Mine clearance teams have to sweep hillsides that are too steep or too dangerous to walk. They need a small tiltrotor tricopter that carries a metal detector close over the ground and maps that ground with a LiDAR as it goes. The detector reads true only if its coil lies parallel to the surface, so the aircraft must hover with its body pitched to the slope, nose up or nose down. Every reading needs a satellite position. Two people carry the aircraft from a vehicle, set the coil's angle by hand without tools, and fly in dry weather from dusty ground.

The teams already own three things that it must take:

- LiDAR: 85 mm diameter, 74 mm high, 0.45 kg, four M3 threads on a 44 mm square.
- Search coil: 250 x 182 mm, 0.23 kg, two ears 21.4 mm apart with 6.3 mm holes.
- Battery packs: 22.2 V, 4.5 Ah, 139 x 47 x 48 mm, 0.65 kg each. The number is open.

| Target | Value |
|---|---|
| Aircraft a year | 30 |
| Take-off mass, all aboard | 6.0 kg at most |
| Payload, LiDAR and detector included | 1.0 kg |
| Slope that the hovering body can match | 25° up or down |
| Hover power | about 900 W |
| Hover time | 8 min at least |
| Length x width, rotors at any angle | 1.6 x 1.25 m at most |
| Height, standing with rotors level | 0.36 m at most |
| Metal near the coil, its own lead apart | none within 150 mm |
| Coil at any setting, aircraft standing on flat ground | clear of the ground |
| Hard landing | 3.6 g |
| Push straight back on the probe's mount | 30 N |
| Arming control to any blade's reach | 150 mm at least |

**Design reasoning**

**What the slope asks of the rotors**

At 6.0 kg the aircraft weighs 59 N. To hover with the body pitched, the thrust must turn against the body, so two side arms turn about their own length and carry the main rotors. We want twice the weight in thrust for gusts, so 120 N, or 60 N on each arm.

One large propeller on each arm is the simple answer. It loses on gyroscopic couple. Even a 381 mm propeller of 42 g has about 0.0004 kg m²; at 7,000 rpm (733 rad/s) and an arm speed of 300°/s (5.2 rad/s) that makes 1.5 N m. The servo that tilts the pod is rated at 0.6 N m. Two counter-rotating propellers, back to back, cancel both this couple and their drag torque. Each then gives 30 N at most.

The pods sit 350 mm out. Level blades come in to 350 − 190.5 = 159.5 mm from the centre line, and the body is 112 mm to a side.

**Pitch needs its own rotor**

The main thrust passes through the arm axis, so it can't pitch the body. Hanging the mass low would give one steady attitude, not a chosen one. A small reversible rotor on a tail boom does the work, 715 mm behind the arms. The centre of mass is estimated at 33 mm behind the arm axis, so balance takes 59 × 33 / 715 = 2.7 N of the tail's 10 N. On a 400 mm boom the centre of mass would lie some 10 mm further forward, but balance would still take 59 × 23 / 400 = 3.4 N, a third of the authority.

The boom is 18 x 0.8 mm tube in 7075. At 10 N it bends 10 × 522³ / (3 × 71,700 × 1,602) = 4 mm beyond its rear saddle. It weighs 74 g; whether pitch control stays steady on a boom so soft is still to be worked out.

**Turning an arm with wires through it**

Six motor wires and a servo lead must reach each pod through ±180° of turn. A servo in line with the arm would close the bore and force the leads outside, where they would wrap round the arm. So the servo sits 40 mm to one side and drives through module 1 gears, 42 teeth to 38. The leads pass down the middle and twist along the tube.

Thrust puts no torque on this axis. Slewing does: the pod has about 0.003 kg m², and reaching 300°/s in 0.05 s takes 0.3 N m, against 0.7 rated and 3.6 peak at the arm. At the peak the teeth push with 3.6 / 0.019 / cos 20° = 200 N. That is too much to hang on the servo's output, so the pinion has its own ball bearing on a yoke. Pins stop the arm at ±187°, which is 339° at the servo, so its single-turn encoder always knows the angle.

Each hollow spindle runs in two 25 x 32 x 4 mm sealed bearings 66 mm apart. Full thrust loads the outer one with 60 × (350 − 42) / 66 = 280 N. The 25 x 0.8 mm arm tube sees 60 N × 237 mm over 357 mm³, or 40 MPa.

**Tilting the pods without hitting the arm**

Each pod also tilts ±15°. Its servo sits in a milled fork at the arm's end, and two cheeks on horn and idler carry the motors. Each side takes 30 N of the 40 N that the servo allows.

At 15° a blade tip comes down to 83.5 cos 15° − 190.5 sin 15° = 31 mm from the arm's axis, about 18 mm from the tube. Thrust and slewing may bend it 9 mm. Without the 12 mm spacers under the propellers only 7 mm would be left, and the blade would strike. Horns on the fork stop the pod at 16°, with about 6 mm left to a bent blade.

**A probe without metal**

The body already holds the slope, so the coil needs no motor beside it and hangs on a plain rod ahead of the nose. Phenolic tube, 16 x 1.5 mm, a nylon eye, and a nylon bolt and wing nut keep metal away. Rubber washers hold the setting by friction, and horns limit it to 20° nose-up and 10° nose-down. At 28° nose-up the coil would stand only 3 mm above flat ground, and the rod's droop and the foam feet could use that up.

**The body**

A printed shell alone would have to carry the arms' moments in nylon. Two plates of 1.2 mm 7075, 46 mm apart, carry them as a pair instead: 60 N × 350 mm / 47.2 mm = 445 N in each. Milled bearing blocks, hexagon posts and nylon walls join them. The four main speed controllers are screwed to the lower plate, which sheds their heat.

Ideal hover power is 59 N × 10.3 m/s, about 600 W on two 381 mm discs; with a third of the input lost it is 900 W. With one pack the aircraft would be 0.65 kg lighter and hover on about 760 W, but only for 100 Wh × 0.8 / 760 W = 6.3 min, so two hang under the frame.

The LiDAR stands on a pedestal at the nose, where its window looks over the cover. The satellite receiver sits on the boom, away from the packs and the main motors' leads. The flight controller rides on four gel dampers: 2.4 N/mm under 35 g gives 42 Hz, well below the rotors' 90 Hz and up.

**Making thirty a year**

No piece of our own needs a mould or die. Plates are laser-cut. Blocks, yokes, forks and clamp caps are milled in 6061, and spindles and gear blanks are turned in 7075. Arm tubes, boom and rod are sawn and notched, so that mating ribs and keys set their angle. Walls, cover, sockets and brackets are sintered PA12, which allows hollow and ribbed shapes but creeps under screws. Brass inserts take the M3 threads there, and aluminium sleeves take the preload in the pedestal, computer case and controller tray. Leg sockets, pack tray and rod socket have none; their screws' loss of preload must be calculated.

**Leads, assembly and service**

Main motor leads plug into their controllers; the tail's run through the boom. The LiDAR cable lies over the cover and the coil's lead winds round the rod. Small board sockets are keyed.

Each arm and its drive are built on the bench, then set on the lower plate with the walls and boom clamp. Boards and boom follow, and the upper plate closes the frame. Propellers go on last. With the cover and the LiDAR's pedestal off, an arm pulls out once its leads are unplugged and two gear screws are undone. The power board lifts out through a hatch, with the pack sockets and speed controllers that are soldered to it.

**Check against the brief**

- 30 a year: met, without part-specific moulds.
- Owned parts: met; LiDAR 85 mm in 89, coil ears 21.4 mm apart on 18 + 2 × 1.7, packs 139 mm in 140.5.
- Mass: pieces are estimated at 5.69 kg and wiring at 0.28 kg. That makes 5.97 kg. With steel M3 screws, about 90 g, it would be 6.01 kg; ours are titanium, 90 × 4.4 / 7.9 = 50 g, at a higher price. The estimates may err by more than the 30 g that are left, so it may still come out just over; to be weighed, and any excess must come off our own pieces.
- Payload 1.0 kg: 0.72 kg is LiDAR, coil and detector board, and their mounts use up the rest; not shown until these are weighed.
- Slope 25°: met on geometry. With a pod also at 15°, the lowest blade stays about 15 mm above the plane of the feet. To be flown. On the ground the arms must stay within 30°, or a blade would strike and throw splinters; the flight controller holds them there. At that limit only about 6 of those 15 mm are left before the foam feet give, so the gap is to be measured under load with the rotors stopped, and the 30° lowered if it closes.
- Hover power and time: about 900 W and 200 Wh × 0.8 / 900 W = 10.7 min; to be tested.
- Length and width: met, 1,456 x 1,112 mm at the worst rotor and coil angles.
- Height: met, 319 mm.
- Metal near the coil: met, the nearest is over 195 mm away.
- Coil clear of flat ground: 14 mm at full nose-up. The rod droops about 2 mm under the coil, which leaves 14 − 2 = 12 mm for the foam feet to give; to be tested. The body still takes up the slope.
- Landing at 3.6 g: 70 N on a foot bends the leg with 7.5 N m, 152 MPa in 7075, which yields near 500. Sockets and plate are to be drop-tested; a 10 cm drop on slippery ground may dent the plate at a leg screw, so it needs doublers there, which aren't in the model yet.
- Push of 30 N: met; 19 mm of offset puts 9 N on each of two screws, and the same inserts take 300 N at the boom's caps.
- Arming switch: met, over 200 mm with rotors level and 195 mm at worst.
- Hand setting: met, by the wing nut.
- Map and positions: not shown. The LiDAR's view past the body is to be drawn, and software must correct for the coil's centre, 512 + 423 = 935 mm ahead of the satellite receiver.
- Dust: to be tested. Arm bearings are sealed, but motors and detector boards are open, and nothing here is for rain.

design.py (build123d, millimetres) builds the pieces and their assembly, and ends with product, the parts list, where each made piece names the folder of its shop programs. Its other words: joins: how the copies of a body hold; cables: drawn only; order: each copy with the way it comes from, and how far; show: about six seconds of the product at work; yearly: how many are made in a year; spec: the ratings, loads, sizes and flows of such a product; tools: tool points with their payload; balances: it walks, flies, swims or balances. Part 1 of 4:

FILE: design.py
"""X forward, y left, z up; the airframe's origin is where the arm axis crosses the boom's."""
import math
from functools import cache

from build123d import *


# ---- Axes and pose
POD_Y, TAIL_X = 350, -715
POD_STOP = 16  # the controller keeps the pods within 15 and the arms within 180; on the ground within 30, or the blades would meet it
ARM_POSE, POD_POSE = (9, 0), (15, 10)  # left, right
BLADE_POSE, TAIL_POSE = ((-32, 22), (-61, 28)), 90  # upper and lower propeller of each side

# ---- Frame
PLATE_T, FRAME_GAP = 1.2, 46
INSIDE = FRAME_GAP / 2
DECK = INSIDE + PLATE_T
NOSE_X, NOSE_R, HALF_WIDTH, HIP_X, HIP_R, STERN_X, STERN_HALF, STERN_R = 100, 48, 112, -35, 150, -228, 54, 8
LOWER_STERN_X, LOWER_NOSE_R, CHIN_Z = -211, 80, -12
WALL_T, WALL_INSET, SKIN, COVER_SKIN = 1.5, 2, 1.2, 1
POST_FLATS, POST_BOSS, POST_TAP, SHORT_POST = 5.5, 9, 6.5, 10
NOSE_POST, NOSE_SCREW, NOSE_BLOCK, NOSE_FLANGE = (84, 62), (92, 7), 12, (8, 3)
SIDE_POST, CORNER_Z, CORNER_D, CORNER_FLOOR = (40, 98), 12, 9, 5.2  # the sunk screws in the nose's corners go into these posts
POSTS = [NOSE_POST, (-40, 102), (-170, 64)]
VENT_FIELDS, VENT_PITCH, VENT_SIZE, VENT_RAIL = ((-197, 3), (-159, 10)), 8, (5.5, 15), 3  # a lattice of two rows in each flank; first x and count, behind and before the post
LAMP_X, LAMP_Z, SWITCH_D = -62, 13, 7
SWITCH_Y, SWITCH_Z = 20, 15.5  # the arming switch is on the stern, over 200 from every blade
SOCKET_Y, SOCKET_Z, SOCKET_SIZE, SOCKET_SCREWS, SOCKET_FLANGE = 41, 4.5, (10.5, 21), 27, 4  # XT90 panel socket
SOCKET_WINDOW, BEZEL_SIZE = tuple(side + 0.4 for side in SOCKET_SIZE), (14, 33)
STERN_T, STERN_RIB, STERN_SCREW, STERN_BOSS = 5, (31, 33.4), (-205, 30.5), (8, 9)  # the sockets' panels, their ribs from y to y, and the screws that hold these to both plates
GLAND_Y, GLAND_D = 22, 13
USB_Y, USB_Z, USB_SIZE = (32, 51), 14, (15, 8)
# Windows: from x, to x, inner y, outer y at either end; with an inner y of 0 they span the centre line, the others come in pairs
HATCH = (-126, -30, 0, 34, 34)  # passes the power board
UPPER_WINDOWS = [HATCH, (-8, 19, 0, 37, 37), (35, 84, 0, 36, 36), (-126, -26, 45, 73, 98), (-199, -137, 23, 50, 64), (-8, 19, 53, 88, 88), (35, 76, 54, 90, 90)]
LOWER_WINDOWS = [(-156, -127, 0, 8, 8), (-112, -44, 0, 32, 32), (37, 61, 0, 30, 30), (73, 87, 0, 36, 36), (-196, -173, 24, 50, 56), (38, 66, 53, 92, 80)]
WINDOW_R = 5
M2_CLEAR, M25_CLEAR, M3_CLEAR, M6_CLEAR, INSERT_D, PILOT_D, LEAD_IN, EDGE = 2.4, 2.9, 3.4, 6.6, 4, 2.3, 0.5, 0.3
M25_CLOSE, M3_CLOSE, SUNK_HEAD = 2.7, 3.1, 2.24  # holes that locate; an ISO 10642 head over its thread

# ---- Cover: x, half width and height of the crest, height of the crown, height of the shoulder's edge
COVER_ROWS = [(-240, 70, 37, 45, 30), (-190, 78, 50, 60, 41), (-140, 81, 60, 69, 49), (-90, 69, 65, 73, 52), (-40, 57, 65, 72, 47), (10, 53, 62, 68, 43), (60, 51, 55, 60, 40), (110, 50, 43, 47, 34)]
COVER_LEAN, SHOULDER_Y, SHOULDER_SAG = 6, 122, 0.08  # a shoulder is hollow by this share of its width
COVER_POSTS = [(0, 96), (0, -96), (-212, 0)]
COVER_SEAT = DECK + SHORT_POST + 3
TROUGH_HALF, TROUGH_X, TROUGH_Z, RECESS_X = 22, -57, 57, -190
IMU_X, IMU_SCREWS = -160, 30

# ---- Arm drive
BEARING, PINION_BEARING, BOND_GAP = (25, 32, 4), (17, 23, 4), 0.02  # 6705-2RS and 6703-2RS; the standing ring of each is bonded, the other is a slip fit
SEAT_D, GEAR_BORE, JOURNAL_D = BEARING[1] + BOND_GAP, BEARING[0], BEARING[0] - BOND_GAP
BLOCK_W, BLOCK_T, BLOCK_SCREW_X, BLOCK_TAP, BLOCK_BORE = 40, 7, 15.5, 7, 30.5
DRIVE_SCREW_X, DRIVE_FOOT, DRIVE_END, DRIVE_HALF, DRIVE_WINDOW = 27, 32, 76, 15, (62, 18)
DRIVE_SCALLOP, DRIVE_WAIST = (-11, 13), 19.5  # the drive block meets each plate on two feet
INNER_BLOCK_Y, OUTER_BLOCK_Y = 40, 110  # the faces that the seats open to
LINER_D, LINER_BORE, LINER_SPIGOT, LINER_FIT = 31, 29, 2.5, BLOCK_BORE - 0.06
LAP, LAP_D, LAP_BORE = 9.5, 33.6, LINER_D + 0.2  # a hub on each block takes the bearing tube, with a glue line of 0.1; with the spigot the lap is 12
LINER_L = OUTER_BLOCK_Y - INNER_BLOCK_Y - 2 * (BLOCK_T - LINER_SPIGOT)
SPINDLE_Y, SPINDLE_BORE, MOUTH_D, MOUTH_L, COLLAR_D, COLLAR_T, SPIGOT_L = 21.5, 20, 17, 9, 27, 3, 30
RELIEF, RAMP, MOUTH_EDGE = 1.5, 4, 1
MODULE, GEAR_TEETH, PINION_TEETH, BACKLASH = 1, 38, 42, 0.06  # from stop to stop the servo turns 339, within its encoder's one turn
GEAR_CENTRES, GEAR_RATIO = MODULE * (GEAR_TEETH + PINION_TEETH) / 2, GEAR_TEETH / PINION_TEETH
MESH_Y, GEAR_W, PINION_W, HUB_D, GEAR_SCREW_Y, END_PLAY = 33, 6, 7, 33, 25.5, 0.1
GEAR_L, GEAR_FACE = INNER_BLOCK_Y - END_PLAY - SPINDLE_Y, MESH_Y - GEAR_W / 2 - SPINDLE_Y
PINION_BORE, PINION_BOSS, PINION_FLOOR, PINION_SHOULDER, HORN_BORE = 8.05, (26, 5.5), 8, 20.6, 21.3
STOP_PIN, PIN_HOLE, STOP_R, MARK_D, MARK_R, LIGHTENING_D, LIGHTENING_CIRCLE = (3, 10), 2.98, 16.5, 1, 18.4, 4, 31
ARM_STOP = (180 - 2 * math.degrees(math.asin(STOP_PIN[0] / 2 / STOP_R))) / GEAR_RATIO
YOKE_Y, YOKE_T, YOKE_W, YOKE_SPAN, YOKE_ANGLE, YOKE_SPIGOT, YOKE_SEAT, YOKE_HUB, YOKE_BORE, STUB_Y = 24.5, 4, 7.5, 56, -42, (5, 2), 2.2, 18.6, 12, 30.5
GUARD_Y, GUARD_X, GUARD_HOLE, GUARD_BOSS = 17, (-23, 67), 16, 6.5
SERVO_W, SERVO_H, SERVO_NOSE, SERVO_TAIL = 34, 28.5, 11.25, 35.25  # Dynamixel XM430
SERVO_HOLES = [(x, y) for x in (-6, 6) for y in (4, 28)]
SERVO_FACE_HOLES = [(y, z) for y in (-8, 32) for z in (-11, 11)]
SERVO_END_HOLES, HORN_D, HORN_T, HORN_CIRCLE, HORN_SCREWS, HORN_TAP, HORN_PILOT = 16, 20.5, 2, 16, 8, 2.6, 8
HORN_FACE = SERVO_W / 2 + HORN_T
HORN_Y = INNER_BLOCK_Y + BLOCK_T - HORN_T

# ---- Arms and pods
ARM_D, TUBE_WALL, GLUE_GAP = 25, 0.8, 0.3
KEY, KEY_SEAT, KEY_NOTCH, RIB_NOTCH = (2, 8), 1, (2.1, 9), (3, 5)  # notches in the tubes' ends clock what sits on them
FORK_D, FORK_END, FORK_SEAT, FORK_NECK, FORK_BORE, FORK_WAY, FORK_PIN, FORK_PIN_HOLE = (27, 34), 58, 31, 29, ARM_D + 0.1, 21, 33.5, 2.05
FORK_W, FORK_R, TONGUE_T, STOP_TIP, STOP_FOOT = 18, 6.5, 2.5, 15, 15
ARM_L = POD_Y - FORK_SEAT - OUTER_BLOCK_Y - COLLAR_T
CHEEK_T, CHEEK_W, CHEEK_WAIST, CHEEK_SLOT, CHEEK_SLOT_Z, CHEEK_SCREW_Y = 3, 42, 27, (20, 9), 20, 13
MOUNT_Z, MOUNT_T, MOUNT_W, MOUNT_BORE, MOUNT_SINK, MOUNT_SINK_D, MOUNT_TAP = 28, 6, 38, 16, 2, 6.5, 7
MOTOR_Z = MOUNT_Z + MOUNT_T
CHEEK_END = MOTOR_Z + 1.5
SPACER = (14, 12)  # on every bell: a blade that thrust bends 6 and slewing 3 clears the arm by 6 at the stop
MAIN_MOTOR = dict(d=46.5, seat=33, shaft=6, thread=31, slots=18)
TAIL_MOTOR = dict(d=36, seat=30, shaft=5, thread=17, slots=12)
MOTOR_HOLES = [(12.5, 0), (0, 12.5), (-12.5, 0), (0, -12.5)]  # four M3 on a 25 circle
TAIL_HOLES = [(r * math.cos(math.radians(a)), r * math.sin(math.radians(a))) for r, a in ((8, 45), (9.5, 135), (8, 225), (9.5, 315))]  # M3 on a 16 x 19 cross
# Blades: radius, chord, thickness, angle
MAIN_BLADE = [(7, 15, 7, 4), (28, 24, 5.5, 20), (52, 35, 4.4, 22), (78, 37, 3.7, 17), (105, 33, 3, 13), (132, 27, 2.4, 10.5), (158, 20, 1.8, 8.7), (180, 13, 1.3, 7.6), (190.5, 6, 0.9, 7.2)]
TAIL_BLADE = [(5, 11, 6, 3), (22, 16, 4, 24), (42, 22, 3, 22), (62, 21, 2.4, 16), (82, 17, 1.8, 12), (96, 12, 1.3, 10), (101.5, 6, 0.9, 10)]
MAIN_HUB, TAIL_HUB = (21, 9), (15, 8)
SPACER_BORE, NUT_SEAT = MAIN_MOTOR["shaft"] + 0.1, MAIN_MOTOR["seat"] + MAIN_HUB[1] + SPACER[1]
MARKER_D, MARKER_BASE, MARKER_Y = 18, 10, 42

# ---- Boom
BOOM_D, BOOM_FRONT, BOOM_END = 18, -127, -735
CLAMP_X, CLAMP_W, CLAMP_BOLT_Y, SADDLE_FLOOR = (-133, -193), 38, 14, 4
SLIT = 0.15  # a cap's screws close it at 300 N each, and then bear through the cap on their inserts, which are set to a gauge in the saddle: this stop fixes the squeeze, whatever the torque
CAP_W, CAP_T, CAP_STRAP, CAP_FILLET, EAR_T, PEG_HOLE = 37, 8, 2.5, 2.2, 6, 3.1
PILLAR_X, PILLAR_D, RIB_T = -143.5, 8, 1.6
TAIL_L, TAIL_W, TAIL_TOP, TAIL_BOTTOM = 44, 30, 15, -18
TAIL_BOLT_X, TAIL_BOLT_Z, TAIL_SLIT, TAIL_SPOT, TAIL_WINDOW = 15.5, -13, 0.6, (7.6, 1), (20, 26)  # the slit closes on itself at a squeeze of 0.2
TAIL_PLATE_T, TAIL_PLATE_BORE, TAIL_PLATE_EAR, TAIL_PLATE_GRID = 2, 8, 8, (36, 22)
TAIL_DECK = TAIL_TOP - TAIL_PLATE_T
GNSS_X, GNSS_SIZE, GNSS_LUGS = -423, (74, 70, 23), (31, 39)
RADIO_X, RADIO_SIZE, JACK_Y = -500, (57, 30, 12), 9
RAIL_Z, RAIL_T, SADDLE_X, SADDLE_T = 14, 3, (-410, -500), 10
TIE_X, LIDAR_CABLE_D = -280, 6

# ---- Legs and packs
LEG_D, LEG_SLOPE, LEG_REACH, LEG_START, LEG_SOCKET, LEG_SLEEVE, FOOT_D = 10, 45, 193, 13, 42, (22, 15), 40
LEG_ROOTS = [(-2, 52, 45), (-2, -52, -45), (-191, 0, 180)]  # x, y, heading
LEG_TOE, LEG_HEEL, LEG_FLANGE, LEG_PAD = (12.5, 14), (-25, 6), 4, 7  # a leg comes off from below
HEIGHT = DECK + LEG_REACH * math.sin(math.radians(LEG_SLOPE)) + FOOT_D / 2
PACK_X, PACK_SIZE, PACK_Y, TRAY_T, STRAP_X, STRAP_W, STRAP_T = -99, (139, 47, 48), 24.5, 12, (-58, -146), 16, 1.2
PACK_TOP, STRAP_Z = -DECK - TRAY_T, -DECK - 5

# ---- Electronics
BOARD_T, BOARD_R, BOARD_HOLE = 1.6, 3, 3.2
POWER_X, POWER_SIZE, POWER_HOLES = -78, (92, 62), (82, 52)
POWER_Z = -INSIDE + SHORT_POST
POWER_PADS = {"left pack": (-39, 11), "right pack": (-39, -11), "left 1": (-23, 25), "left 2": (-7, 25), "right 1": (-23, -25), "right 2": (-7, -25), "tail": (-23, 0),
              "servos": (9, 26), "lidar": (9, -25), "computer": (26, 26), "avionics": (26, -26), "detector": (41, 0)}
POLES, WIRE_HOLES = {"pack": 12, "drive": 7.2, "servos": 6}, {"pack": 3.75, "drive": 3, "servos": 2.15}
ESC_SIZE, ESC_AT, ESC_SCREWS, TAIL_ESC_AT = (48, 22, 9), [(-70, 52), (-70, 75), (-70, -52), (-70, -75)], 22, (-152, 38)
MOTOR_PLUG, MOTOR_PLUG_X = (5.2, 13.4, 8), 18  # MR30
HUB_X, HUB_SIZE, HUB_HOLES = 42, (60, 30), [(-26, 0), (26, 0)]
HUB_PADS = {"supply": (-18, 0), "left pod": (-17, 10.5), "right pod": (-17, -10.5), "left arm": (17, 10.5), "right arm": (17, -10.5), "backup": (9.5, 0), "bus": (17, 0)}
BEC_AT, LIDAR_BOX_AT, MODULE_SIZE = (-114, 62), (-152, -37), (34, 24, 11)
PILOT_X, PILOT_SIZE, PILOT_TRAY_GRID, PILOT_BAR, PILOT_RIB = -74, (84, 44, 12), (70, 79), 4, (2, 3)
DAMPER, DAMPER_GRID = (10, 6), (48, 28)  # gel, 0.6 N/mm each: the controller heaves, pitches and rolls at 40 to 45 Hz, far under the rotors' 90 and the blades' 180
RECEIVER_SIZE, WIFI_SIZE = (30, 22, 7), (28, 20, 20)
RECEIVER_AT, WIFI_AT, AERIAL_AT = (-189, 0), (-211, -52), (-150, -60)
WIFI_SCREWS, WIFI_MARGIN = 20, 2  # an ear of the lower plate lies over the data radio's whole base
CASE_X, CASE_HALF, CASE_Z, CASE_T, LUG_T, FOOT_W = (36, 122), 54, -66, 1.4, 3, 10
SLEEVE_D, SLEEVE_BORE, SLEEVE_FLANGE, SLEEVE_EDGE = 5.5, 3.2, (8, 0.8), 0.3  # in every lug of pedestal, case and controller tray, so that its screw clamps metal
SLEEVE_HOLE, SLEEVE_H = SLEEVE_D + 0.2, LUG_T + SLEEVE_FLANGE[1]
CASE_NUT, PEDESTAL_NUT = (30, 58), (-19, 29)  # the rear feet have nuts of their own: a payload comes off without undoing an arm's block
COMPUTER_X, COMPUTER_SIZE, COMPUTER_HOLES, COMPUTER_Z = 78, (56, 90), (48, 82), -57
HEADER, HEADERS = (8, 4, 5), {"pilot": (58, 30), "supply": (69, 30), "usb 1": (80, 30), "usb 2": (91, 30), "radio": (58, -30), "lidar": (69, -30), "detector": (91, -30)}

# ---- LiDAR
LIDAR_X, LIDAR_Z, LIDAR_D, LIDAR_H, LIDAR_FINS, LIDAR_PLUG_Z = 61, 62, 85, 73.5, 36, 14
LIDAR_HOLES = 44  # four M3 on a square
CAGE_D, CAGE_BORE, CAGE_TOP, CAGE_RING, CAGE_BASE_D, CAGE_FLOOR, CAGE_POSTS = 120, 93, 138, 6, 104, 4, (58, -58)
PEDESTAL_D, PEDESTAL_TOP = 98, LIDAR_Z - CAGE_FLOOR

# ---- Detector
ROD_X, ROD_SLOPE, ROD_D, ROD_WALL, ROD_PIVOT, EYE_L, EYE_W, EYE_SPIGOT = 104, 15.5, 16, 1.5, 394, 30, 18, 25
ROD_START, ROD_SOCKET_L, ROD_SLEEVE, ROD_FLANGE, ROD_SCREWS = 4, 70, 22, (42, 42, 7), 31
ROD_BOLTS, CARRIER_BOLT, CARRIER_COLLAR, ROD_SLIT, LUG_W, LUG_Z = (44, 60), 94, (72, 101), 24, 11, 13
CARRIER_X, CARRIER_Y, CARRIER_Z, CARRIER_T, BOARD_BOSS = (128, 192), (-70, 38), -63, 3, 5.5
INTERFACE_AT, INTERFACE_SIZE, INTERFACE_HOLES = (156, -40), (50, 54), (42, 46)
INTERFACE_PLUGS = {"supply": (-18, -9), "computer": (-18, 7), "detector": (17, 0)}
DETECTOR_AT, DETECTOR_SIZE, DETECTOR_HOLES = (158, -16), (56, 100), (48, 70)
COIL_PITCH, COIL_RIM, COIL_RING, COIL_H, COIL_LID = 18, ((125, 91), (108, 76)), ((88, 54), (77, 43)), 8.5, 1.5
COIL_EDGE, BRIDGE_X, BRIDGE_W, BRIDGE_H, SPOKE_W, SPOKE_AT, SPOKE_ANGLE = 2.5, -28, 38, 4, 8, (57, 53), 66
EAR_Z, EAR_R, COIL_EAR_T, FRICTION_T, FRICTION_SQUEEZE, PIVOT_HOLE, GLAND_AT = 20, 11, 5, 2, 0.3, 6.3, 58
EAR_Y = EYE_W / 2 + FRICTION_T - FRICTION_SQUEEZE
COIL_RANGE = (-2, 28)  # from COIL_PITCH: 20 nose-up to 10 nose-down; within it the coil stays above the ground

X, Y, Z = Vector(1, 0, 0), Vector(0, 1, 0), Vector(0, 0, 1)
BASE = (Align.CENTER, Align.CENTER, Align.MIN)
SUB = Mode.SUBTRACT


# ---------------------------------------------------------------- Features
def boss(at, way, d, length, mode=Mode.ADD):
    """A round boss from a point along a direction."""
    add(Solid.make_cylinder(d / 2, length, Plane(at, z_dir=way)), mode=mode)


def bore(at, way, d, depth, lead=0.0):
    """A hole from a point along a direction, with a lead-in at its mouth."""
    boss(at, way, d, depth, SUB)
    if lead:
        add(Solid.make_cone(d / 2 + lead, d / 2, lead, Plane(at, z_dir=way)), mode=SUB)


def pad(xs, ys, zs, r=0.0, mode=Mode.ADD):
    """A block between limits, its upright edges rounded by r."""
    (x0, x1), (y0, y1), (z0, z1) = sorted(xs), sorted(ys), sorted(zs)
    solid = Solid.make_box(x1 - x0, y1 - y0, z1 - z0, Plane((x0, y0, z0)))
    add(solid.fillet(r, solid.edges().filter_by(Axis.Z)) if r else solid, mode=mode)


def span(width, middle=0.0):
    return middle - width / 2, middle + width / 2


def both(points):
    """Points of the left side and their twins on the right."""
    return [(x, s * y) for x, y in points for s in (1, -1)]


def corners(size, middle=(0, 0)):
    return [(middle[0] + i * size[0] / 2, middle[1] + k * size[1] / 2) for i in (1, -1) for k in (1, -1)]


def circle_of(d, count, start=0):
    return [(d / 2 * math.cos(a), d / 2 * math.sin(a)) for a in (math.radians(start + 360 * k / count) for k in range(count))]


def facing(at, way):
    """A place whose z points along way."""
    return Plane(at, z_dir=way).location


def turned(profile):
    """The section of a turned piece from (radius, z) corners."""
    with BuildSketch(Plane.XZ) as section:
        with BuildLine():
            Polyline(*profile, close=True)
        make_face()
    return section.sketch


def rounded(points):
    """A sketch from (x, y, radius) corners."""
    with BuildSketch() as outline:
        Polygon(*[p[:2] for p in points], align=None)
        for x, y, r in points:
            if r:
                fillet(outline.vertices().sort_by_distance((x, y, 0))[0], r)
    return outline.sketch


def mirrored(half):
    """Corners of one side, closed by their twins on the other."""
    return half + [(x, -y, r) for x, y, r in reversed(half)]


def countersunk(at, way, d, hole, depth):
    """A hole for an ISO 10642 screw."""
    bore(at, way, hole, depth, (SUNK_HEAD * d - hole) / 2)


def strut(a, b, width):
    """A round-ended bar between two points of a sketch."""
    a, b = Vector(a), Vector(b)
    with Locations((a + b) / 2):
        SlotCenterToCenter((b - a).length, width, rotation=math.degrees(math.atan2(b.Y - a.Y, b.X - a.X)))


# ---------------------------------------------------------------- Frame
FLANK = math.atan2(HALF_WIDTH - STERN_HALF, HIP_X - STERN_X)


def flank(x, inset=0.0):
    """Half the body's width on the straight rear flank."""
    return STERN_HALF + (x - STERN_X) * math.tan(FLANK) - inset / math.cos(FLANK)


@cache
def plan(inset=0.0, stern=STERN_X, nose=NOSE_R):
    """The body's outline seen from above."""
    half = [(NOSE_X - inset, HALF_WIDTH - inset, nose - inset), (HIP_X + inset * math.tan(FLANK / 2), HALF_WIDTH - inset, HIP_R - inset), (stern + inset, flank(stern + inset, inset), max(STERN_R - inset, 1))]
    return rounded(mirrored(half))


DRIVE_Y = INNER_BLOCK_Y + BLOCK_T / 2
BLOCK_SCREWS = both([(-BLOCK_SCREW_X, DRIVE_Y), (DRIVE_SCREW_X, DRIVE_Y), *[(x, OUTER_BLOCK_Y - BLOCK_T / 2) for x in span(2 * BLOCK_SCREW_X)]])
PEDESTAL_FEET, CASE_FEET = both([NOSE_POST, PEDESTAL_NUT]), both([NOSE_POST, CASE_NUT])
WIFI_HOLES = [(x, WIFI_AT[1]) for x in span(WIFI_SCREWS, WIFI_AT[0])]
CLAMP_SCREWS = both([(x, CLAMP_BOLT_Y) for x in CLAMP_X])
POWER_POSTS = corners(POWER_HOLES, (POWER_X, 0))
HUB_POSTS = [(HUB_X + x, y) for x, y in HUB_HOLES]
ESC_HOLES = [(along, y) for x, y in ESC_AT for along in span(ESC_SCREWS, x)]
GUARD_POSTS = [(x, GUARD_Y + GUARD_BOSS / 2) for x in GUARD_X]
PILOT_TRAY_HOLES, DAMPER_SEATS = corners(PILOT_TRAY_GRID, (PILOT_X, 0)), corners(DAMPER_GRID, (PILOT_X, 0))
LEG_SCREWS = both([LEG_HEEL, LEG_TOE])
LEG_PLACES = [Pos(x, y, -DECK) * Rot(0, 0, heading) for x, y, heading in LEG_ROOTS]
*LEG_HOLES, TOE_RIGHT, TOE_LEFT = [tuple((at * Pos(x, y)).position)[:2] for at in LEG_PLACES for x, y in LEG_SCREWS]
PILLARS = both([(PILLAR_X, CLAMP_BOLT_Y)]) + [TOE_LEFT, TOE_RIGHT]  # the rear leg's toes are screwed into the boom clamp
IMU_HOLES = both([(IMU_X, IMU_SCREWS / 2)])
FRAME_HOLES = BLOCK_SCREWS + both(POSTS + [SIDE_POST, NOSE_SCREW, STERN_SCREW]) + PILLARS
JACK_HOLE, PRESS_NUT_HOLE, KEY_HOLE = 6.5, 4.2, 5
UPPER_HOLES = {M3_CLEAR: FRAME_HOLES + COVER_POSTS, M25_CLEAR: IMU_HOLES, PRESS_NUT_HOLE: PILOT_TRAY_HOLES + both([PEDESTAL_NUT]), KEY_HOLE: CLAMP_SCREWS}
LOWER_HOLES = {M3_CLEAR: FRAME_HOLES + POWER_POSTS + HUB_POSTS + both(GUARD_POSTS), M25_CLEAR: ESC_HOLES, PRESS_NUT_HOLE: LEG_HOLES + both([CASE_NUT]) + WIFI_HOLES, JACK_HOLE: [AERIAL_AT]}


def frame_plate(outline, holes, windows):
    with BuildPart() as plate:
        with BuildSketch():
            add(outline)
            for x0, x1, inner, y0, y1 in windows:
                outer = [(x1, y1, WINDOW_R), (x0, y0, WINDOW_R)]
                window = rounded(outer + [(x0, inner, WINDOW_R), (x1, inner, WINDOW_R)] if inner else mirrored(outer))
                add([window, window.rotate(Axis.X, 180)], mode=SUB)
        extrude(amount=PLATE_T)
        for d, points in holes.items():
            with Locations(*points):
                Hole(d / 2)
    return plate.part


@cache
def make_upper_plate():
    return frame_plate(plan(), UPPER_HOLES, UPPER_WINDOWS)


@cache
def make_lower_plate():
    with BuildSketch() as outline:
        add(plan(0, LOWER_STERN_X, LOWER_NOSE_R))
        with Locations(WIFI_AT):  # the data radio's ear
            RectangleRounded(WIFI_SIZE[0] + 2 * WIFI_MARGIN, WIFI_SIZE[1] + 2 * WIFI_MARGIN, 2 * WIFI_MARGIN)
        fillet(outline.vertices().sort_by_distance((LOWER_STERN_X, WIFI_AT[1] + WIFI_SIZE[1] / 2, 0))[0], WIFI_MARGIN)
    return frame_plate(outline.sketch, LOWER_HOLES, LOWER_WINDOWS)


def post(length, tap, across=()):
    """A hexagon spacer with M3 in both ends, and across its flats at the heights given."""
    with BuildPart() as spacer:
        with BuildSketch():
            RegularPolygon(POST_FLATS / 2, 6, major_radius=False)
        extrude(amount=length)
        bore((0, 0, 0), Z, 3, tap)
        bore((0, 0, length), -Z, 3, tap)
        for z in across:
            bore((0, POST_FLATS, z), -Y, 3, 2 * POST_FLATS)
    return spacer.part


@cache
def make_frame_post():
    return post(FRAME_GAP, POST_TAP)


@cache
def make_side_post():
    return post(FRAME_GAP, POST_TAP, span(2 * CORNER_Z, INSIDE))


@cache
def make_short_post():
    return post(SHORT_POST, SHORT_POST)


def post_ways(points):
    """Hexagon ways through a wall's sleeves, which keep the posts from turning."""
    with BuildPart() as ways:
        with BuildSketch(), Locations(*points):
            RegularPolygon(POST_FLATS / 2 + 0.15, 6, major_radius=False, rotation=30)
        extrude(amount=INSIDE, both=True)
    add(ways.part, mode=SUB)
    for x, y in points:
        bore((x, y, INSIDE), -Z, POST_FLATS, 1, 1)


NOSE_FACE, STERN_FACE = NOSE_X - WALL_INSET, STERN_X + WALL_INSET


def nose_hull(inset):
    """The front body within an inset; its corners draw in toward the lower plate."""
    with BuildPart() as hull:
        loft([Pos(0, 0, -INSIDE) * plan(inset, nose=LOWER_NOSE_R), Pos(0, 0, INSIDE) * plan(inset)], ruled=True)
    return hull.part


NOSE_POSTS = both([NOSE_POST, SIDE_POST])
CORNER_SCREWS = [(SIDE_POST[0] + CORNER_FLOOR, y, z) for y, z in corners((2 * SIDE_POST[1], 2 * CORNER_Z))]


@cache
def make_nose_wall():
    with BuildPart() as ribs:
        for s in (1, -1):
            pad((NOSE_FACE - NOSE_BLOCK, NOSE_X), span(ROD_FLANGE[0]), (s * (INSIDE - NOSE_BLOCK), s * INSIDE))
            pad((NOSE_POST[0], NOSE_X), span(RIB_T, s * NOSE_POST[1]), span(FRAME_GAP))
            pad(span(RIB_T, SIDE_POST[0]), (s * SIDE_POST[1], s * HALF_WIDTH), span(FRAME_GAP))
        pad((NOSE_FACE - NOSE_BLOCK, NOSE_X), span(2 * RIB_T), span(FRAME_GAP))
        for x, y, z in CORNER_SCREWS:
            boss((SIDE_POST[0], y, z), X, CORNER_D + 2, NOSE_X)
        add(nose_hull(WALL_INSET + WALL_T / 2), mode=Mode.INTERSECT)
    with BuildPart() as room:  # it leaves a flange along each plate, which leads the rod's load to the posts
        pad((0, NOSE_X), span(2 * HALF_WIDTH), span(FRAME_GAP - 2 * NOSE_FLANGE[1]))
        add(nose_hull(WALL_INSET + WALL_T), mode=Mode.INTERSECT)
    with BuildPart() as wall:
        add(nose_hull(WALL_INSET))
        add(nose_hull(WALL_INSET + NOSE_FLANGE[0]), mode=SUB)
        add(room.part, mode=SUB)
        split(bisect_by=Plane.YZ.offset(BLOCK_W / 2 + 0.3))
        add(ribs.part)
        for x, y in NOSE_POSTS:
            boss((x, y, -INSIDE), Z, POST_BOSS, FRAME_GAP)
        post_ways(NOSE_POSTS)
        for x, y, z in CORNER_SCREWS:
            bore((x, y, z), X, CORNER_D, NOSE_X)
            bore((x, y, z), -X, M3_CLEAR, CORNER_FLOOR + POST_BOSS)
        for y, z in corners((ROD_SCREWS, ROD_SCREWS)):
            bore((NOSE_FACE, y, z), -X, INSERT_D, 8)
        for x, y in both([NOSE_SCREW]):
            for s in (1, -1):
                bore((x, y, s * INSIDE), -s * Z, INSERT_D, 8)
        for y in USB_Y:
            pad(span(10, NOSE_FACE), span(USB_SIZE[0] + 0.3, y), span(USB_SIZE[1] + 0.3, USB_Z), mode=SUB)
    return wall.part


def rear_hull(inset):
    """The rear body within an inset, undercut below the stern."""
    with BuildPart() as hull:
        extrude(Pos(0, 0, -INSIDE) * plan(inset), FRAME_GAP)
        slope = Vector(LOWER_STERN_X - STERN_FACE, 0, -INSIDE - CHIN_Z)
        normal = Vector(-slope.Z, 0, slope.X).normalized()
        split(bisect_by=Plane(Vector(STERN_FACE, 0, CHIN_Z) + normal * (inset - WALL_INSET), z_dir=normal))
    return hull.part


PANEL_PLACES = [Plane((STERN_FACE, SWITCH_Y, SWITCH_Z), x_dir=Y, z_dir=-X), Plane((LAMP_X, -flank(LAMP_X, WALL_INSET), LAMP_Z), x_dir=Z, z_dir=(-math.sin(FLANK), -math.cos(FLANK), 0))]
SWITCH_AT, LAMP_AT = PANEL_PLACES
SOCKET_HOLES = [(s * SOCKET_Y, SOCKET_Z + k * SOCKET_SCREWS / 2) for s in (1, -1) for k in (1, -1)]


@cache
def make_rear_wall():
    with BuildPart() as panels:  # each pack socket sits in a thick panel between the flank and a rib, which is screwed to both plates
        for s in (1, -1):
            pad((STERN_FACE, STERN_FACE + STERN_T), (s * STERN_RIB[0], s * HALF_WIDTH), span(FRAME_GAP))
            pad((STERN_FACE, STERN_SCREW[0]), [s * y for y in STERN_RIB], span(FRAME_GAP))
        add(rear_hull(WALL_INSET + WALL_T / 2), mode=Mode.INTERSECT)
    with BuildPart() as wall:
        add(rear_hull(WALL_INSET))
        add(rear_hull(WALL_INSET + WALL_T), mode=SUB)
        split(bisect_by=Plane.YZ.offset(-BLOCK_W / 2 - 0.3), keep=Keep.BOTTOM)
        with BuildSketch(Plane.XZ):  # the lattice lets air past the speed controllers
            with Locations(*both([(x + k * VENT_PITCH, (VENT_SIZE[1] + VENT_RAIL) / 2) for x, count in VENT_FIELDS for k in range(count)])):
                RectangleRounded(*VENT_SIZE, 1.5)
        extrude(amount=HALF_WIDTH, both=True, mode=SUB)
        add(panels.part)
        for x, y in both(POSTS[1:]):
            boss((x, y, -INSIDE), Z, POST_BOSS, FRAME_GAP)
        post_ways(both(POSTS[1:]))
        for x, y in both([STERN_SCREW]):
            for s in (1, -1):
                boss((x, y, s * INSIDE), -s * Z, *STERN_BOSS)
                bore((x, y, s * INSIDE), -s * Z, INSERT_D, 7)
        bore((STERN_FACE, 0, 0), X, BOOM_D + 1, 6, LEAD_IN)
        for s in (1, -1):
            bore((STERN_FACE, s * GLAND_Y, 0), X, GLAND_D, 6)
            pad(span(2 * STERN_T, STERN_FACE), span(SOCKET_WINDOW[0], s * SOCKET_Y), span(SOCKET_WINDOW[1], SOCKET_Z), mode=SUB)
        for y, z in SOCKET_HOLES:
            bore((STERN_FACE, y, z), X, M25_CLOSE, STERN_T)
        for at in PANEL_PLACES:
            bore(at.origin + at.z_dir, -at.z_dir, SWITCH_D + 0.3, 5)
    return wall.part


@cache
def make_socket_bezel():
    """Takes the heads of a pack socket's screws, and spreads the push of the plug over the panel"""
    with BuildPart() as bezel:
        with BuildSketch():
            RectangleRounded(*BEZEL_SIZE[::-1], 3)
            RectangleRounded(*SOCKET_WINDOW[::-1], 1, mode=SUB)
        extrude(amount=PLATE_T)
        with GridLocations(SOCKET_SCREWS, 1, 2, 1):
            Hole(M25_CLOSE / 2)
    return bezel.part


@cache
def make_lug_sleeve():
    """Bonded into a nylon lug, it stands on the plate at z = 0 and bears the screw's preload; its flange holds the lug down"""
    r, flange, way = SLEEVE_D / 2, SLEEVE_FLANGE[0] / 2, SLEEVE_BORE / 2
    with BuildPart() as sleeve:
        revolve(turned([(way, 0), (r - SLEEVE_EDGE, 0), (r, SLEEVE_EDGE), (r, LUG_T), (flange, LUG_T), (flange, SLEEVE_H), (way, SLEEVE_H)]), Axis.Z)
    return sleeve.part


def cover_body(wall):
    """The cover's outside (wall 0) or the room within it: a crowned back between two crests, hollow shoulders, a leaning skirt."""
    with BuildPart() as back:
        for x, half, crest, crown, edge in COVER_ROWS:
            with BuildSketch(Plane.YZ.offset(x)):
                with BuildLine():
                    ThreePointArc((-half, crest - wall), (0, crown - wall), (half, crest - wall))
                    for s in (1, -1):
                        ThreePointArc((s * half, crest - wall), (s * (half + SHOULDER_Y) / 2, (crest + edge) / 2 - SHOULDER_SAG * (SHOULDER_Y - half) - wall), (s * SHOULDER_Y, edge - wall))
                    Polyline((SHOULDER_Y, edge - wall), (SHOULDER_Y, 0), (-SHOULDER_Y, 0), (-SHOULDER_Y, edge - wall))
                make_face()
        loft()
    with BuildPart() as body:
        loft([Pos(0, 0, DECK) * plan(wall), Pos(0, 0, DECK + 55) * plan(wall + COVER_LEAN)], ruled=True)
        add(back.part, mode=Mode.INTERSECT)
        pad((STERN_X - 5, RECESS_X + wall), span(2 * (TROUGH_HALF + wall)), (COVER_SEAT - wall, 90), mode=SUB)  # recess at the stern
        with BuildSketch(Plane.XZ):  # trough for the LiDAR's plug
            Polygon((TROUGH_X, 74 - wall), (TROUGH_X + 45, TROUGH_Z - wall), (LIDAR_X, TROUGH_Z - wall), (LIDAR_X, 90), (TROUGH_X, 90), align=None)
        extrude(amount=TROUGH_HALF + wall, both=True, mode=SUB)
    return body.part


@cache
def make_cover():
    with BuildPart() as pillars:
        for x, y in COVER_POSTS:
            boss((x, y, DECK + SHORT_POST), Z, 10, 30)
        add(cover_body(COVER_SKIN / 2), mode=Mode.INTERSECT)
    with BuildPart() as cover:
        add(cover_body(0))
        add(cover_body(COVER_SKIN), mode=SUB)
        add(pillars.part)
        with BuildSketch():  # the LiDAR's bay, open to the nose
            strut((LIDAR_X, 0), (2 * NOSE_X, 0), CAGE_BASE_D + 2)
        extrude(amount=90, mode=SUB)
        for x, y in COVER_POSTS:
            bore((x, y, DECK), Z, M3_CLEAR, 40)
            bore((x, y, COVER_SEAT), Z, 6.4, 30)
    return cover.part


# ---------------------------------------------------------------- Arm drive
def block(outline, screws):
    """A block between the plates, with an H7 seat for a 6705 that opens to z = 0, and a hub for the bearing tube on its back."""
    with BuildPart() as blank:
        extrude(outline, BLOCK_T)
        boss((0, 0, BLOCK_T), Z, LAP_D, LAP)
        Hole(BLOCK_BORE / 2)
        bore((0, 0, BLOCK_T + LAP), -Z, LAP_BORE, LAP, EDGE)
        bore((0, 0, 0), Z, SEAT_D, BEARING[2], EDGE)
        for x, y in both([(x, INSIDE) for x in screws]):
            bore((x, y, BLOCK_T / 2), (0, -y, 0), 3, BLOCK_TAP)
    return blank.part


@cache
def make_bearing_block():
    return block(rounded(mirrored([(BLOCK_W / 2, INSIDE, 1), (-BLOCK_W / 2, INSIDE, 1)])), span(2 * BLOCK_SCREW_X))


YOKE_FEET = [(GEAR_CENTRES + x, y) for x, y in circle_of(YOKE_SPAN, 2, YOKE_ANGLE)]
SERVO_SCREWS = [(GEAR_CENTRES + x, y) for x, y in SERVO_FACE_HOLES]


@cache
def make_drive_block():
    """The inner bearing block, drawn out to carry the servo and the pinion's yoke, so that one set-up fixes the gears' centres."""
    lug, tip, (back, front) = YOKE_FEET[0][0], LEAD_IN - INSIDE, DRIVE_SCALLOP
    side = [(DRIVE_END, DRIVE_HALF, 2), (DRIVE_FOOT + 5, DRIVE_HALF, 4.5), (DRIVE_FOOT, INSIDE, 1), (front, INSIDE, 1), (front - 3, DRIVE_WAIST, 4.5), (back + 3, DRIVE_WAIST, 4.5), (back, INSIDE, 1), (-BLOCK_W / 2, INSIDE, 1)]
    *points, last = mirrored(side)
    outline = rounded(points + [(lug - 8, -DRIVE_HALF, 4.5), (lug - 4, tip, 2), (lug + 4, tip, 2), (lug + 8, -DRIVE_HALF, 4.5), last])
    with BuildPart() as drive:
        add(block(outline, (-BLOCK_SCREW_X, DRIVE_SCREW_X)))
        for x, d in ((GEAR_CENTRES, HORN_BORE), DRIVE_WINDOW, (GEAR_CENTRES - STOP_R, PIN_HOLE)):
            bore((x, 0, 0), Z, d, BLOCK_T)
        for x, y in SERVO_SCREWS:
            countersunk((x, y, 0), Z, 2.5, M25_CLOSE, BLOCK_T)
        for x, y in YOKE_FEET:
            bore((x, y, 0), Z, YOKE_SPIGOT[0], YOKE_SEAT)
            bore((x, y, 0), Z, 3, BLOCK_T)
    return drive.part


@cache
def make_bearing_tube():
    """Carries the shear between an arm's two blocks. Its spigots line up their seats; their hubs, bonded over it, take its end moments of 8.5 N m at 1 MPa."""
    r, fit, far = LINER_D / 2, LINER_FIT / 2, LINER_L - LINER_SPIGOT
    with BuildPart() as liner:
        revolve(turned([(LINER_BORE / 2, 0), (fit - EDGE, 0), (fit, EDGE), (fit, LINER_SPIGOT), (r, LINER_SPIGOT), (r, far), (fit, far), (fit, LINER_L - EDGE), (fit - EDGE, LINER_L), (LINER_BORE / 2, LINER_L)]), Axis.Z)
    return liner.part


SPINDLE_COLLAR = OUTER_BLOCK_Y - SPINDLE_Y
SPINDLE_L = SPINDLE_COLLAR + COLLAR_T + SPIGOT_L
SPIGOT_D = ARM_D - 2 * TUBE_WALL - 0.2
RELIEF_Z = (INNER_BLOCK_Y + BLOCK_T - SPINDLE_Y, SPINDLE_COLLAR - BLOCK_T)
GEAR_SCREW_WAYS = (-X, -Y)
KEY_AT = Plane((KEY_SEAT - SPIGOT_D / 2, 0, SPINDLE_COLLAR + COLLAR_T + LEAD_IN + KEY[1] / 2), x_dir=Z, z_dir=-X)


@cache
def make_arm_key():
    """Parallel key DIN 6885 A."""
    with BuildPart() as key:
        with BuildSketch():
            SlotOverall(KEY[1], KEY[0])
        extrude(amount=KEY[0])
    return key.part


@cache
def make_arm_spindle():
    """Slides out of both bearings once the gear's two screws are undone."""
    r, s, way, mouth = JOURNAL_D / 2, SPIGOT_D / 2, SPINDLE_BORE / 2, MOUTH_D / 2
    with BuildPart() as spindle:
        revolve(turned([(mouth, MOUTH_EDGE), (mouth + MOUTH_EDGE, 0), (r - LEAD_IN, 0), (r, LEAD_IN), (r, RELIEF_Z[0]), (r - RELIEF, RELIEF_Z[0] + RAMP), (r - RELIEF, RELIEF_Z[1] - RAMP), (r, RELIEF_Z[1]),
                        (r, SPINDLE_COLLAR), (COLLAR_D / 2, SPINDLE_COLLAR), (COLLAR_D / 2, SPINDLE_COLLAR + COLLAR_T), (s, SPINDLE_COLLAR + COLLAR_T),
                        (s, SPINDLE_L - LEAD_IN), (s - LEAD_IN, SPINDLE_L), (way + EDGE, SPINDLE_L), (way, SPINDLE_L - EDGE), (way, MOUTH_L), (mouth, MOUTH_L)]), Axis.Z)
        for out in GEAR_SCREW_WAYS:
            bore((0, 0, GEAR_SCREW_Y - SPINDLE_Y), out, 3, JOURNAL_D)
        add(KEY_AT.location * make_arm_key(), mode=SUB)
    return spindle.part


@cache
def gear_outline(teeth):
    """Involute teeth, 20 degrees, one of them on +x."""
    pitch = MODULE * teeth / 2
    base, root, tip = pitch * math.cos(math.radians(20)), pitch - 1.25 * MODULE, pitch + MODULE
    involute = lambda r: math.tan(a := math.acos(min(base / r, 1))) - a
    half = lambda r: (math.pi * MODULE / 2 - BACKLASH) / (2 * pitch) + involute(pitch) - involute(r)
    point = lambda r, k, side: (r * math.cos(a := 2 * math.pi * k / teeth + side * half(r)), r * math.sin(a))
    with BuildSketch() as outline:
        with BuildLine():
            for k in range(teeth):
                for side in (-1, 1):
                    ThreePointArc(point(root, k, side), point(pitch, k, side), point(tip, k, side))
                Line(point(tip, k, -1), point(tip, k, 1))
                Line(point(root, k, 1), point(root, k + 1, -1))
        make_face()
    return outline.sketch


@cache
def make_arm_gear():
    with BuildPart() as gear:
        extrude(Pos(0, 0, GEAR_FACE) * gear_outline(GEAR_TEETH), GEAR_W)
        Cylinder(HUB_D / 2, GEAR_FACE, align=BASE)
        Cylinder(COLLAR_D / 2, GEAR_L, align=BASE)  # meets the inner ring alone
        bore((0, 0, GEAR_L), -Z, GEAR_BORE, GEAR_L, EDGE)
        for out in GEAR_SCREW_WAYS:  # the screws' cones take up all play
            countersunk(out * HUB_D / 2 + Z * (GEAR_SCREW_Y - SPINDLE_Y), -out, 3, M3_CLOSE, HUB_D / 2)
        bore((MARK_R, 0, GEAR_FACE), Z, MARK_D, LEAD_IN)  # timing dot: it faces the pinion's when the pod is upright
    return gear.part


PINION_L = HORN_Y - MESH_Y + PINION_W / 2
PINION_SEAT = HORN_Y - STUB_Y - PINION_BEARING[2] - EDGE
PINION_HOLES = circle_of(LIGHTENING_CIRCLE, 10)  # they lighten the disc


@cache
def make_servo_pinion():
    """Its hub stands on the horn at z = 0; its own bearing lies within the teeth and takes their force off the servo."""
    with BuildPart() as pinion:
        extrude(Pos(0, 0, PINION_L - PINION_W) * gear_outline(PINION_TEETH), PINION_W)
        Cylinder(HORN_D / 2, PINION_L, align=BASE)
        boss((0, 0, PINION_L), -Z, PINION_BOSS[0], PINION_L - PINION_BOSS[1])
        bore((0, 0, PINION_L), -Z, PINION_BEARING[1] + BOND_GAP, PINION_L - PINION_SEAT, EDGE)
        bore((0, 0, PINION_L), -Z, PINION_SHOULDER, PINION_L - PINION_FLOOR)
        bore((0, 0, 0), Z, PINION_BORE, PINION_L, EDGE)  # centres on the horn's pilot
        with PolarLocations(HORN_CIRCLE / 2, HORN_SCREWS):
            Hole(M2_CLEAR / 2)
        with Locations(*PINION_HOLES):
            Hole(LIGHTENING_D / 2)
        bore((0, STOP_R, PINION_L), -Z, PIN_HOLE, PINION_W)
        bore((0, -MARK_R, PINION_L), -Z, MARK_D, LEAD_IN)  # timing dot
    return pinion.part


YOKE_H, STUB_Z, STUB_D, FOOT_SPIGOT = INNER_BLOCK_Y - YOKE_Y, STUB_Y - YOKE_Y, PINION_BEARING[0] - BOND_GAP, YOKE_SPIGOT[0] - 0.04


@cache
def make_pinion_yoke():
    """Bridges the pinion on two spigoted feet, and holds its bearing on a stub."""
    stub, spigot = STUB_D / 2, FOOT_SPIGOT / 2
    with BuildPart() as yoke:
        with BuildSketch() as outline:
            SlotCenterToCenter(YOKE_SPAN, YOKE_W)
            Circle(YOKE_HUB / 2)
            fillet([v for v in outline.vertices() if abs(v.X) < YOKE_HUB and abs(v.Y) > 1], 6)
        extrude(amount=YOKE_T)
        top = STUB_Z + PINION_BEARING[2]
        revolve(turned([(0, 0), (YOKE_HUB / 2, 0), (YOKE_HUB / 2, STUB_Z), (stub, STUB_Z), (stub, top - EDGE), (stub - EDGE, top), (0, top)]), Axis.Z)
        top = YOKE_H + YOKE_SPIGOT[1]
        foot = revolve(turned([(0, 0), (YOKE_W / 2, 0), (YOKE_W / 2, YOKE_H), (spigot, YOKE_H), (spigot, top - EDGE), (spigot - EDGE, top), (0, top)]), Axis.Z, mode=Mode.PRIVATE)
        with PolarLocations(YOKE_SPAN / 2, 2):
            add(foot)
            Hole(M3_CLOSE / 2)
        Hole(YOKE_BORE / 2)
    return yoke.part


@cache
def make_gear_guard():
    """Shuts the gears off from the leads, and holds the grommet that grips these before the spindle's mouth."""
    half = INSIDE - 0.2
    with BuildPart() as guard:
        pad(GUARD_X, (GUARD_Y, GUARD_Y + SKIN), span(2 * half))
        for x, y in GUARD_POSTS:
            pad(span(SKIN, x), (GUARD_Y, INNER_BLOCK_Y - LEAD_IN), span(2 * (half - 2)))
            for s in (1, -1):
                boss((x, y, s * INSIDE), -s * Z, GUARD_BOSS, 8)
                bore((x, y, s * INSIDE), -s * Z, PILOT_D, 7)
        bore((0, GUARD_Y, 0), Y, GUARD_HOLE, SKIN)
    return guard.part

@cache
def make_servo_case():
    """Dynamixel XM430: the output lies along x."""
    with BuildPart() as case:
        Box(SERVO_W, SERVO_NOSE + SERVO_TAIL, SERVO_H)
        chamfer(case.edges().filter_by(Axis.X), 2)
        add(Pos(0, (SERVO_TAIL - SERVO_NOSE) / 2) * case.part, mode=Mode.REPLACE)
        bore((-SERVO_W, 0, 0), X, 10.1, 2 * SERVO_W)
        for s in (1, -1):
            bore((s * SERVO_W / 2, 0, 0), -s * X, HORN_D + 0.4, 2.05)
            bore((0, SERVO_TAIL, s * SERVO_END_HOLES / 2), -Y, 2.5, 4)
            for x, y in SERVO_HOLES:
                bore((x, y, s * SERVO_H / 2), -s * Z, 2.5, 4.5)
        for y, z in SERVO_FACE_HOLES:
            bore((SERVO_W / 2, y, z), -X, 2.5, 4.5)
    return case.part


@cache
def make_servo_output():
    """The servo's horn and its idler, each on a ball bearing within the case."""
    with BuildPart() as output:
        boss((-HORN_FACE, 0, 0), X, 10, 2 * HORN_FACE)
        for s in (1, -1):
            boss((s * HORN_FACE, 0, 0), -s * X, HORN_D, HORN_T + 2)
            boss((s * HORN_FACE, 0, 0), s * X, HORN_PILOT, 2)
            for y, z in circle_of(HORN_CIRCLE, HORN_SCREWS):
                bore((s * HORN_FACE, y, z), -s * X, 2, HORN_TAP)
    return output.part


# ---------------------------------------------------------------- Tubes
BOOM_L, LEG_L, ROD_L = BOOM_FRONT - BOOM_END, LEG_REACH - LEG_START + 5, ROD_PIVOT - EYE_L - ROD_START
PEG_Z, CROSS_BOLT_Z = [x - BOOM_END for x in CLAMP_X + SADDLE_X], TAIL_X + TAIL_BOLT_X - BOOM_END


def tube(d, wall, length, notch=(0, 0), ends=(), holes=()):
    """A length of tube, with a notch on -x in the ends named, and holes across."""
    with BuildPart() as piece:
        with BuildSketch():
            Circle(d / 2)
            Circle(d / 2 - wall, mode=SUB)
        extrude(amount=length)
        for z in ends:
            with BuildSketch(Plane((0, 0, z), x_dir=Z, z_dir=-X)):
                SlotOverall(2 * notch[1], notch[0])
            extrude(amount=d, mode=SUB)
        for z in holes:
            bore((-d, 0, z), X, PEG_HOLE, 2 * d)
    return piece.part


@cache
def make_arm_tube():
    return tube(ARM_D, TUBE_WALL, ARM_L, KEY_NOTCH, (0, ARM_L))


@cache
def make_boom():
    with BuildPart() as boom:
        add(tube(BOOM_D, TUBE_WALL, BOOM_L, RIB_NOTCH, (0,), PEG_Z))
        bore((0, -BOOM_D, CROSS_BOLT_Z), Y, M3_CLOSE, 2 * BOOM_D)  # for the tail block's cross bolt
    return boom.part


@cache
def make_leg():
    return tube(LEG_D, TUBE_WALL, LEG_L)


@cache
def make_rod():
    return tube(ROD_D, ROD_WALL, ROD_L, RIB_NOTCH, (0, ROD_L))


RIB_W, RIB_L = RIB_NOTCH[0] - 0.2, RIB_NOTCH[1] - 2  # a sintered rib in such a notch


# ---------------------------------------------------------------- Pods
TONGUE_Z, TONGUE_END = SERVO_H / 2 + 0.05, SERVO_TAIL - 2
WINDOW_Y = -(SERVO_NOSE + FORK_NECK) / 2  # the motor leads leave between the tongues


@cache
def fork_jaw():
    """One tongue in y and z, with the horn that a motor mount's underside meets at the stop."""
    top, stop = TONGUE_Z + TONGUE_T, math.radians(POD_STOP)
    tip = Vector(-STOP_TIP, MOUNT_Z).rotate(Axis.Z, POD_STOP)
    return rounded([(-FORK_SEAT, 0, 0), (-FORK_NECK, 0, 0), (-FORK_NECK, TONGUE_Z, FORK_R), (TONGUE_END - 2, TONGUE_Z, 0), (TONGUE_END, TONGUE_Z + 0.8, 0), (TONGUE_END, top, 1), (-STOP_FOOT, top, FORK_R),
                    (tip.X, tip.Y, 0), (-FORK_NECK, tip.Y - (FORK_NECK + tip.X) * math.tan(stop), 0), (-FORK_NECK, TONGUE_Z - 1, 0), (-FORK_SEAT, TONGUE_Z - 1, 0)])


@cache
def make_pod_fork():
    """A sleeve on the arm tube whose two tongues hold the pod servo; the pod's pivot is the origin."""
    with BuildPart() as fork:
        with BuildSketch(Plane.YZ):
            add([fork_jaw(), mirror(fork_jaw(), Plane.XZ, mode=Mode.PRIVATE)])
        extrude(amount=FORK_W / 2, both=True)
        add(Solid.make_cone(FORK_D[0] / 2, FORK_D[1] / 2, FORK_END - FORK_NECK, Plane((0, -FORK_END, 0), z_dir=Y)))
        bore((0, -FORK_END, 0), Y, FORK_BORE, FORK_END - FORK_SEAT, LEAD_IN)
        bore((0, -FORK_END, 0), Y, FORK_WAY, FORK_END)
        bore((0, -FORK_PIN, 0), -X, FORK_PIN_HOLE, FORK_D[1])  # a dowel here enters the tube's notch
        with Locations(*SERVO_HOLES):
            Hole(M25_CLOSE / 2)
    return fork.part


CHEEK_SCREWS = corners((2 * CHEEK_SCREW_Y, 2 * MOUNT_Z + MOUNT_T))


@cache
def make_pod_cheek():
    with BuildPart() as cheek:
        with BuildSketch() as outline:
            with BuildLine():
                for s in (1, -1):
                    ThreePointArc((s * CHEEK_W / 2, MOUNT_Z), (s * CHEEK_WAIST / 2, 0), (s * CHEEK_W / 2, -MOUNT_Z))
                    ThreePointArc((CHEEK_SCREW_Y, s * CHEEK_END), (0, s * (MOTOR_Z - 2)), (-CHEEK_SCREW_Y, s * CHEEK_END))  # clears the motor
                    for k in (1, -1):
                        Polyline((k * CHEEK_W / 2, s * MOUNT_Z), (k * CHEEK_W / 2, s * CHEEK_END), (k * CHEEK_SCREW_Y, s * CHEEK_END))
            make_face()
            fillet(outline.vertices(), 3)
            with Locations((0, CHEEK_SLOT_Z), (0, -CHEEK_SLOT_Z)):
                SlotOverall(*CHEEK_SLOT, mode=SUB)
        extrude(amount=CHEEK_T)
        Hole(PINION_BORE / 2)  # centres on the horn's pilot
        with PolarLocations(HORN_CIRCLE / 2, HORN_SCREWS):
            Hole(M2_CLEAR / 2)
        with Locations(*CHEEK_SCREWS):
            Hole(M3_CLOSE / 2)
    return cheek.part


@cache
def make_motor_mount():
    """The motor stands on z = MOUNT_T; its screws are sunk from below."""
    with BuildPart() as mount:
        with BuildSketch():
            RectangleRounded(2 * HORN_FACE, MOUNT_W, 2)
        extrude(amount=MOUNT_T)
        Hole(MOUNT_BORE / 2)
        with Locations(*[facing((x, y, 0), -Z) for x, y in MOTOR_HOLES]):
            CounterBoreHole(M3_CLEAR / 2, MOUNT_SINK_D / 2, MOUNT_SINK)
        for x, y in corners((2 * HORN_FACE, 2 * CHEEK_SCREW_Y)):
            bore((x, y, MOUNT_T / 2), (-x, 0, 0), 3, MOUNT_TAP)
    return mount.part


@cache
def make_propeller_spacer():
    with BuildPart() as spacer:
        Cylinder(SPACER[0] / 2, SPACER[1], align=BASE)
        chamfer(spacer.edges(), LEAD_IN)
        Hole(SPACER_BORE / 2)
    return spacer.part


@cache
def make_marker_bracket():
    """Closes the arm's tip and carries a marker ball."""
    with BuildPart() as bracket:
        pad(span(20), (SERVO_TAIL, SERVO_TAIL + LUG_T), span(24))
        fillet(bracket.edges().filter_by(Axis.Y), 3)
        boss((0, SERVO_TAIL, 0), Y, MARKER_BASE, MARKER_Y - SERVO_TAIL)
        for s in (1, -1):
            bore((0, SERVO_TAIL, s * SERVO_END_HOLES / 2), Y, M25_CLEAR, LUG_T)
    return bracket.part


def motor_base(holes, d, seat, shaft, **_):
    with BuildPart() as base:
        revolve(turned([(shaft / 2 + 0.05, 0), (d / 2 - 2, 0), (d / 2, 2.5), (d / 2, 5.5), (6, 5.5), (6, seat - 6.05), (shaft / 2 + 0.05, seat - 6.05)]), Axis.Z)
        bore((0, 0, 0), Z, shaft + 4, 2)
        with Locations(*holes):
            Hole(1.5, 5.5)
    return base.part


def motor_winding(d, seat, slots, **_):
    with BuildPart() as winding:
        with BuildSketch(Plane.XY.offset(8)):
            Circle(d / 2 - 9)
            with PolarLocations(d / 2 - 7.5, slots):
                SlotOverall(9, 4.2)
            Circle(6, mode=SUB)
        extrude(amount=seat - 15)
    return winding.part


def motor_bell(d, seat, shaft, thread, **_):
    r = d / 2
    with BuildPart() as bell:
        revolve(turned([(0, 0.6), (shaft / 2 + 1.5, 0.6), (shaft / 2 + 1.5, 1.95), (shaft / 2, 1.95), (shaft / 2, seat - 6), (r - 2.5, seat - 6), (r - 2.5, 6.2), (r, 6.2),
                        (r, seat - 9), (r - 0.4, seat - 8.6), (r, seat - 8.2), (r, seat - 7), (r - 3, seat - 3.5),  # seam between magnet ring and cap
                        (7.5, seat - 2.5), (7.5, seat), (shaft / 2, seat), (shaft / 2, seat + thread - 0.5), (shaft / 2 - 0.5, seat + thread), (0, seat + thread)]), Axis.Z)
        with BuildSketch(Plane.XY.offset(seat - 6.5)):  # cooling windows between six spokes
            Circle(r - 3.5)
            Circle(8.5, mode=SUB)
            for k in range(3):
                Rectangle(d, 3, rotation=60 * k, mode=SUB)
        extrude(amount=6, mode=SUB)
    return bell.part


def propeller(rows, hub, shaft, camber):
    """Two twisted blades on a hub whose middle is the origin; it lifts when it turns anticlockwise."""
    with BuildPart() as blade:
        for r, chord, thick, angle in rows:
            with BuildSketch(Plane.YZ.offset(r).rotated((angle, 0, 0))):
                with BuildLine():
                    rise = camber * chord * (r > hub[0] / 2)
                    for s in (1, -1):
                        Spline((chord / 2, 0), (chord * (0.2 if camber else 0), rise + s * thick / 2), (-chord / 2, 0), tangents=((-0.3, s), (-1, -0.5 * s)))
                make_face()
        loft()
    with BuildPart() as prop:
        Cylinder(hub[0] / 2, hub[1])
        with PolarLocations(0, 2):
            add(blade.part)
        Hole(shaft / 2 + 0.03)
    return prop.part


@cache
def make_propeller_ccw():
    return propeller(MAIN_BLADE, MAIN_HUB, MAIN_MOTOR["shaft"], 0.03)


@cache
def make_propeller_cw():
    return mirror(make_propeller_ccw(), Plane.XZ)


@cache
def make_tail_propeller():
    return propeller(TAIL_BLADE, TAIL_HUB, TAIL_MOTOR["shaft"], 0)  # symmetric sections, for both senses
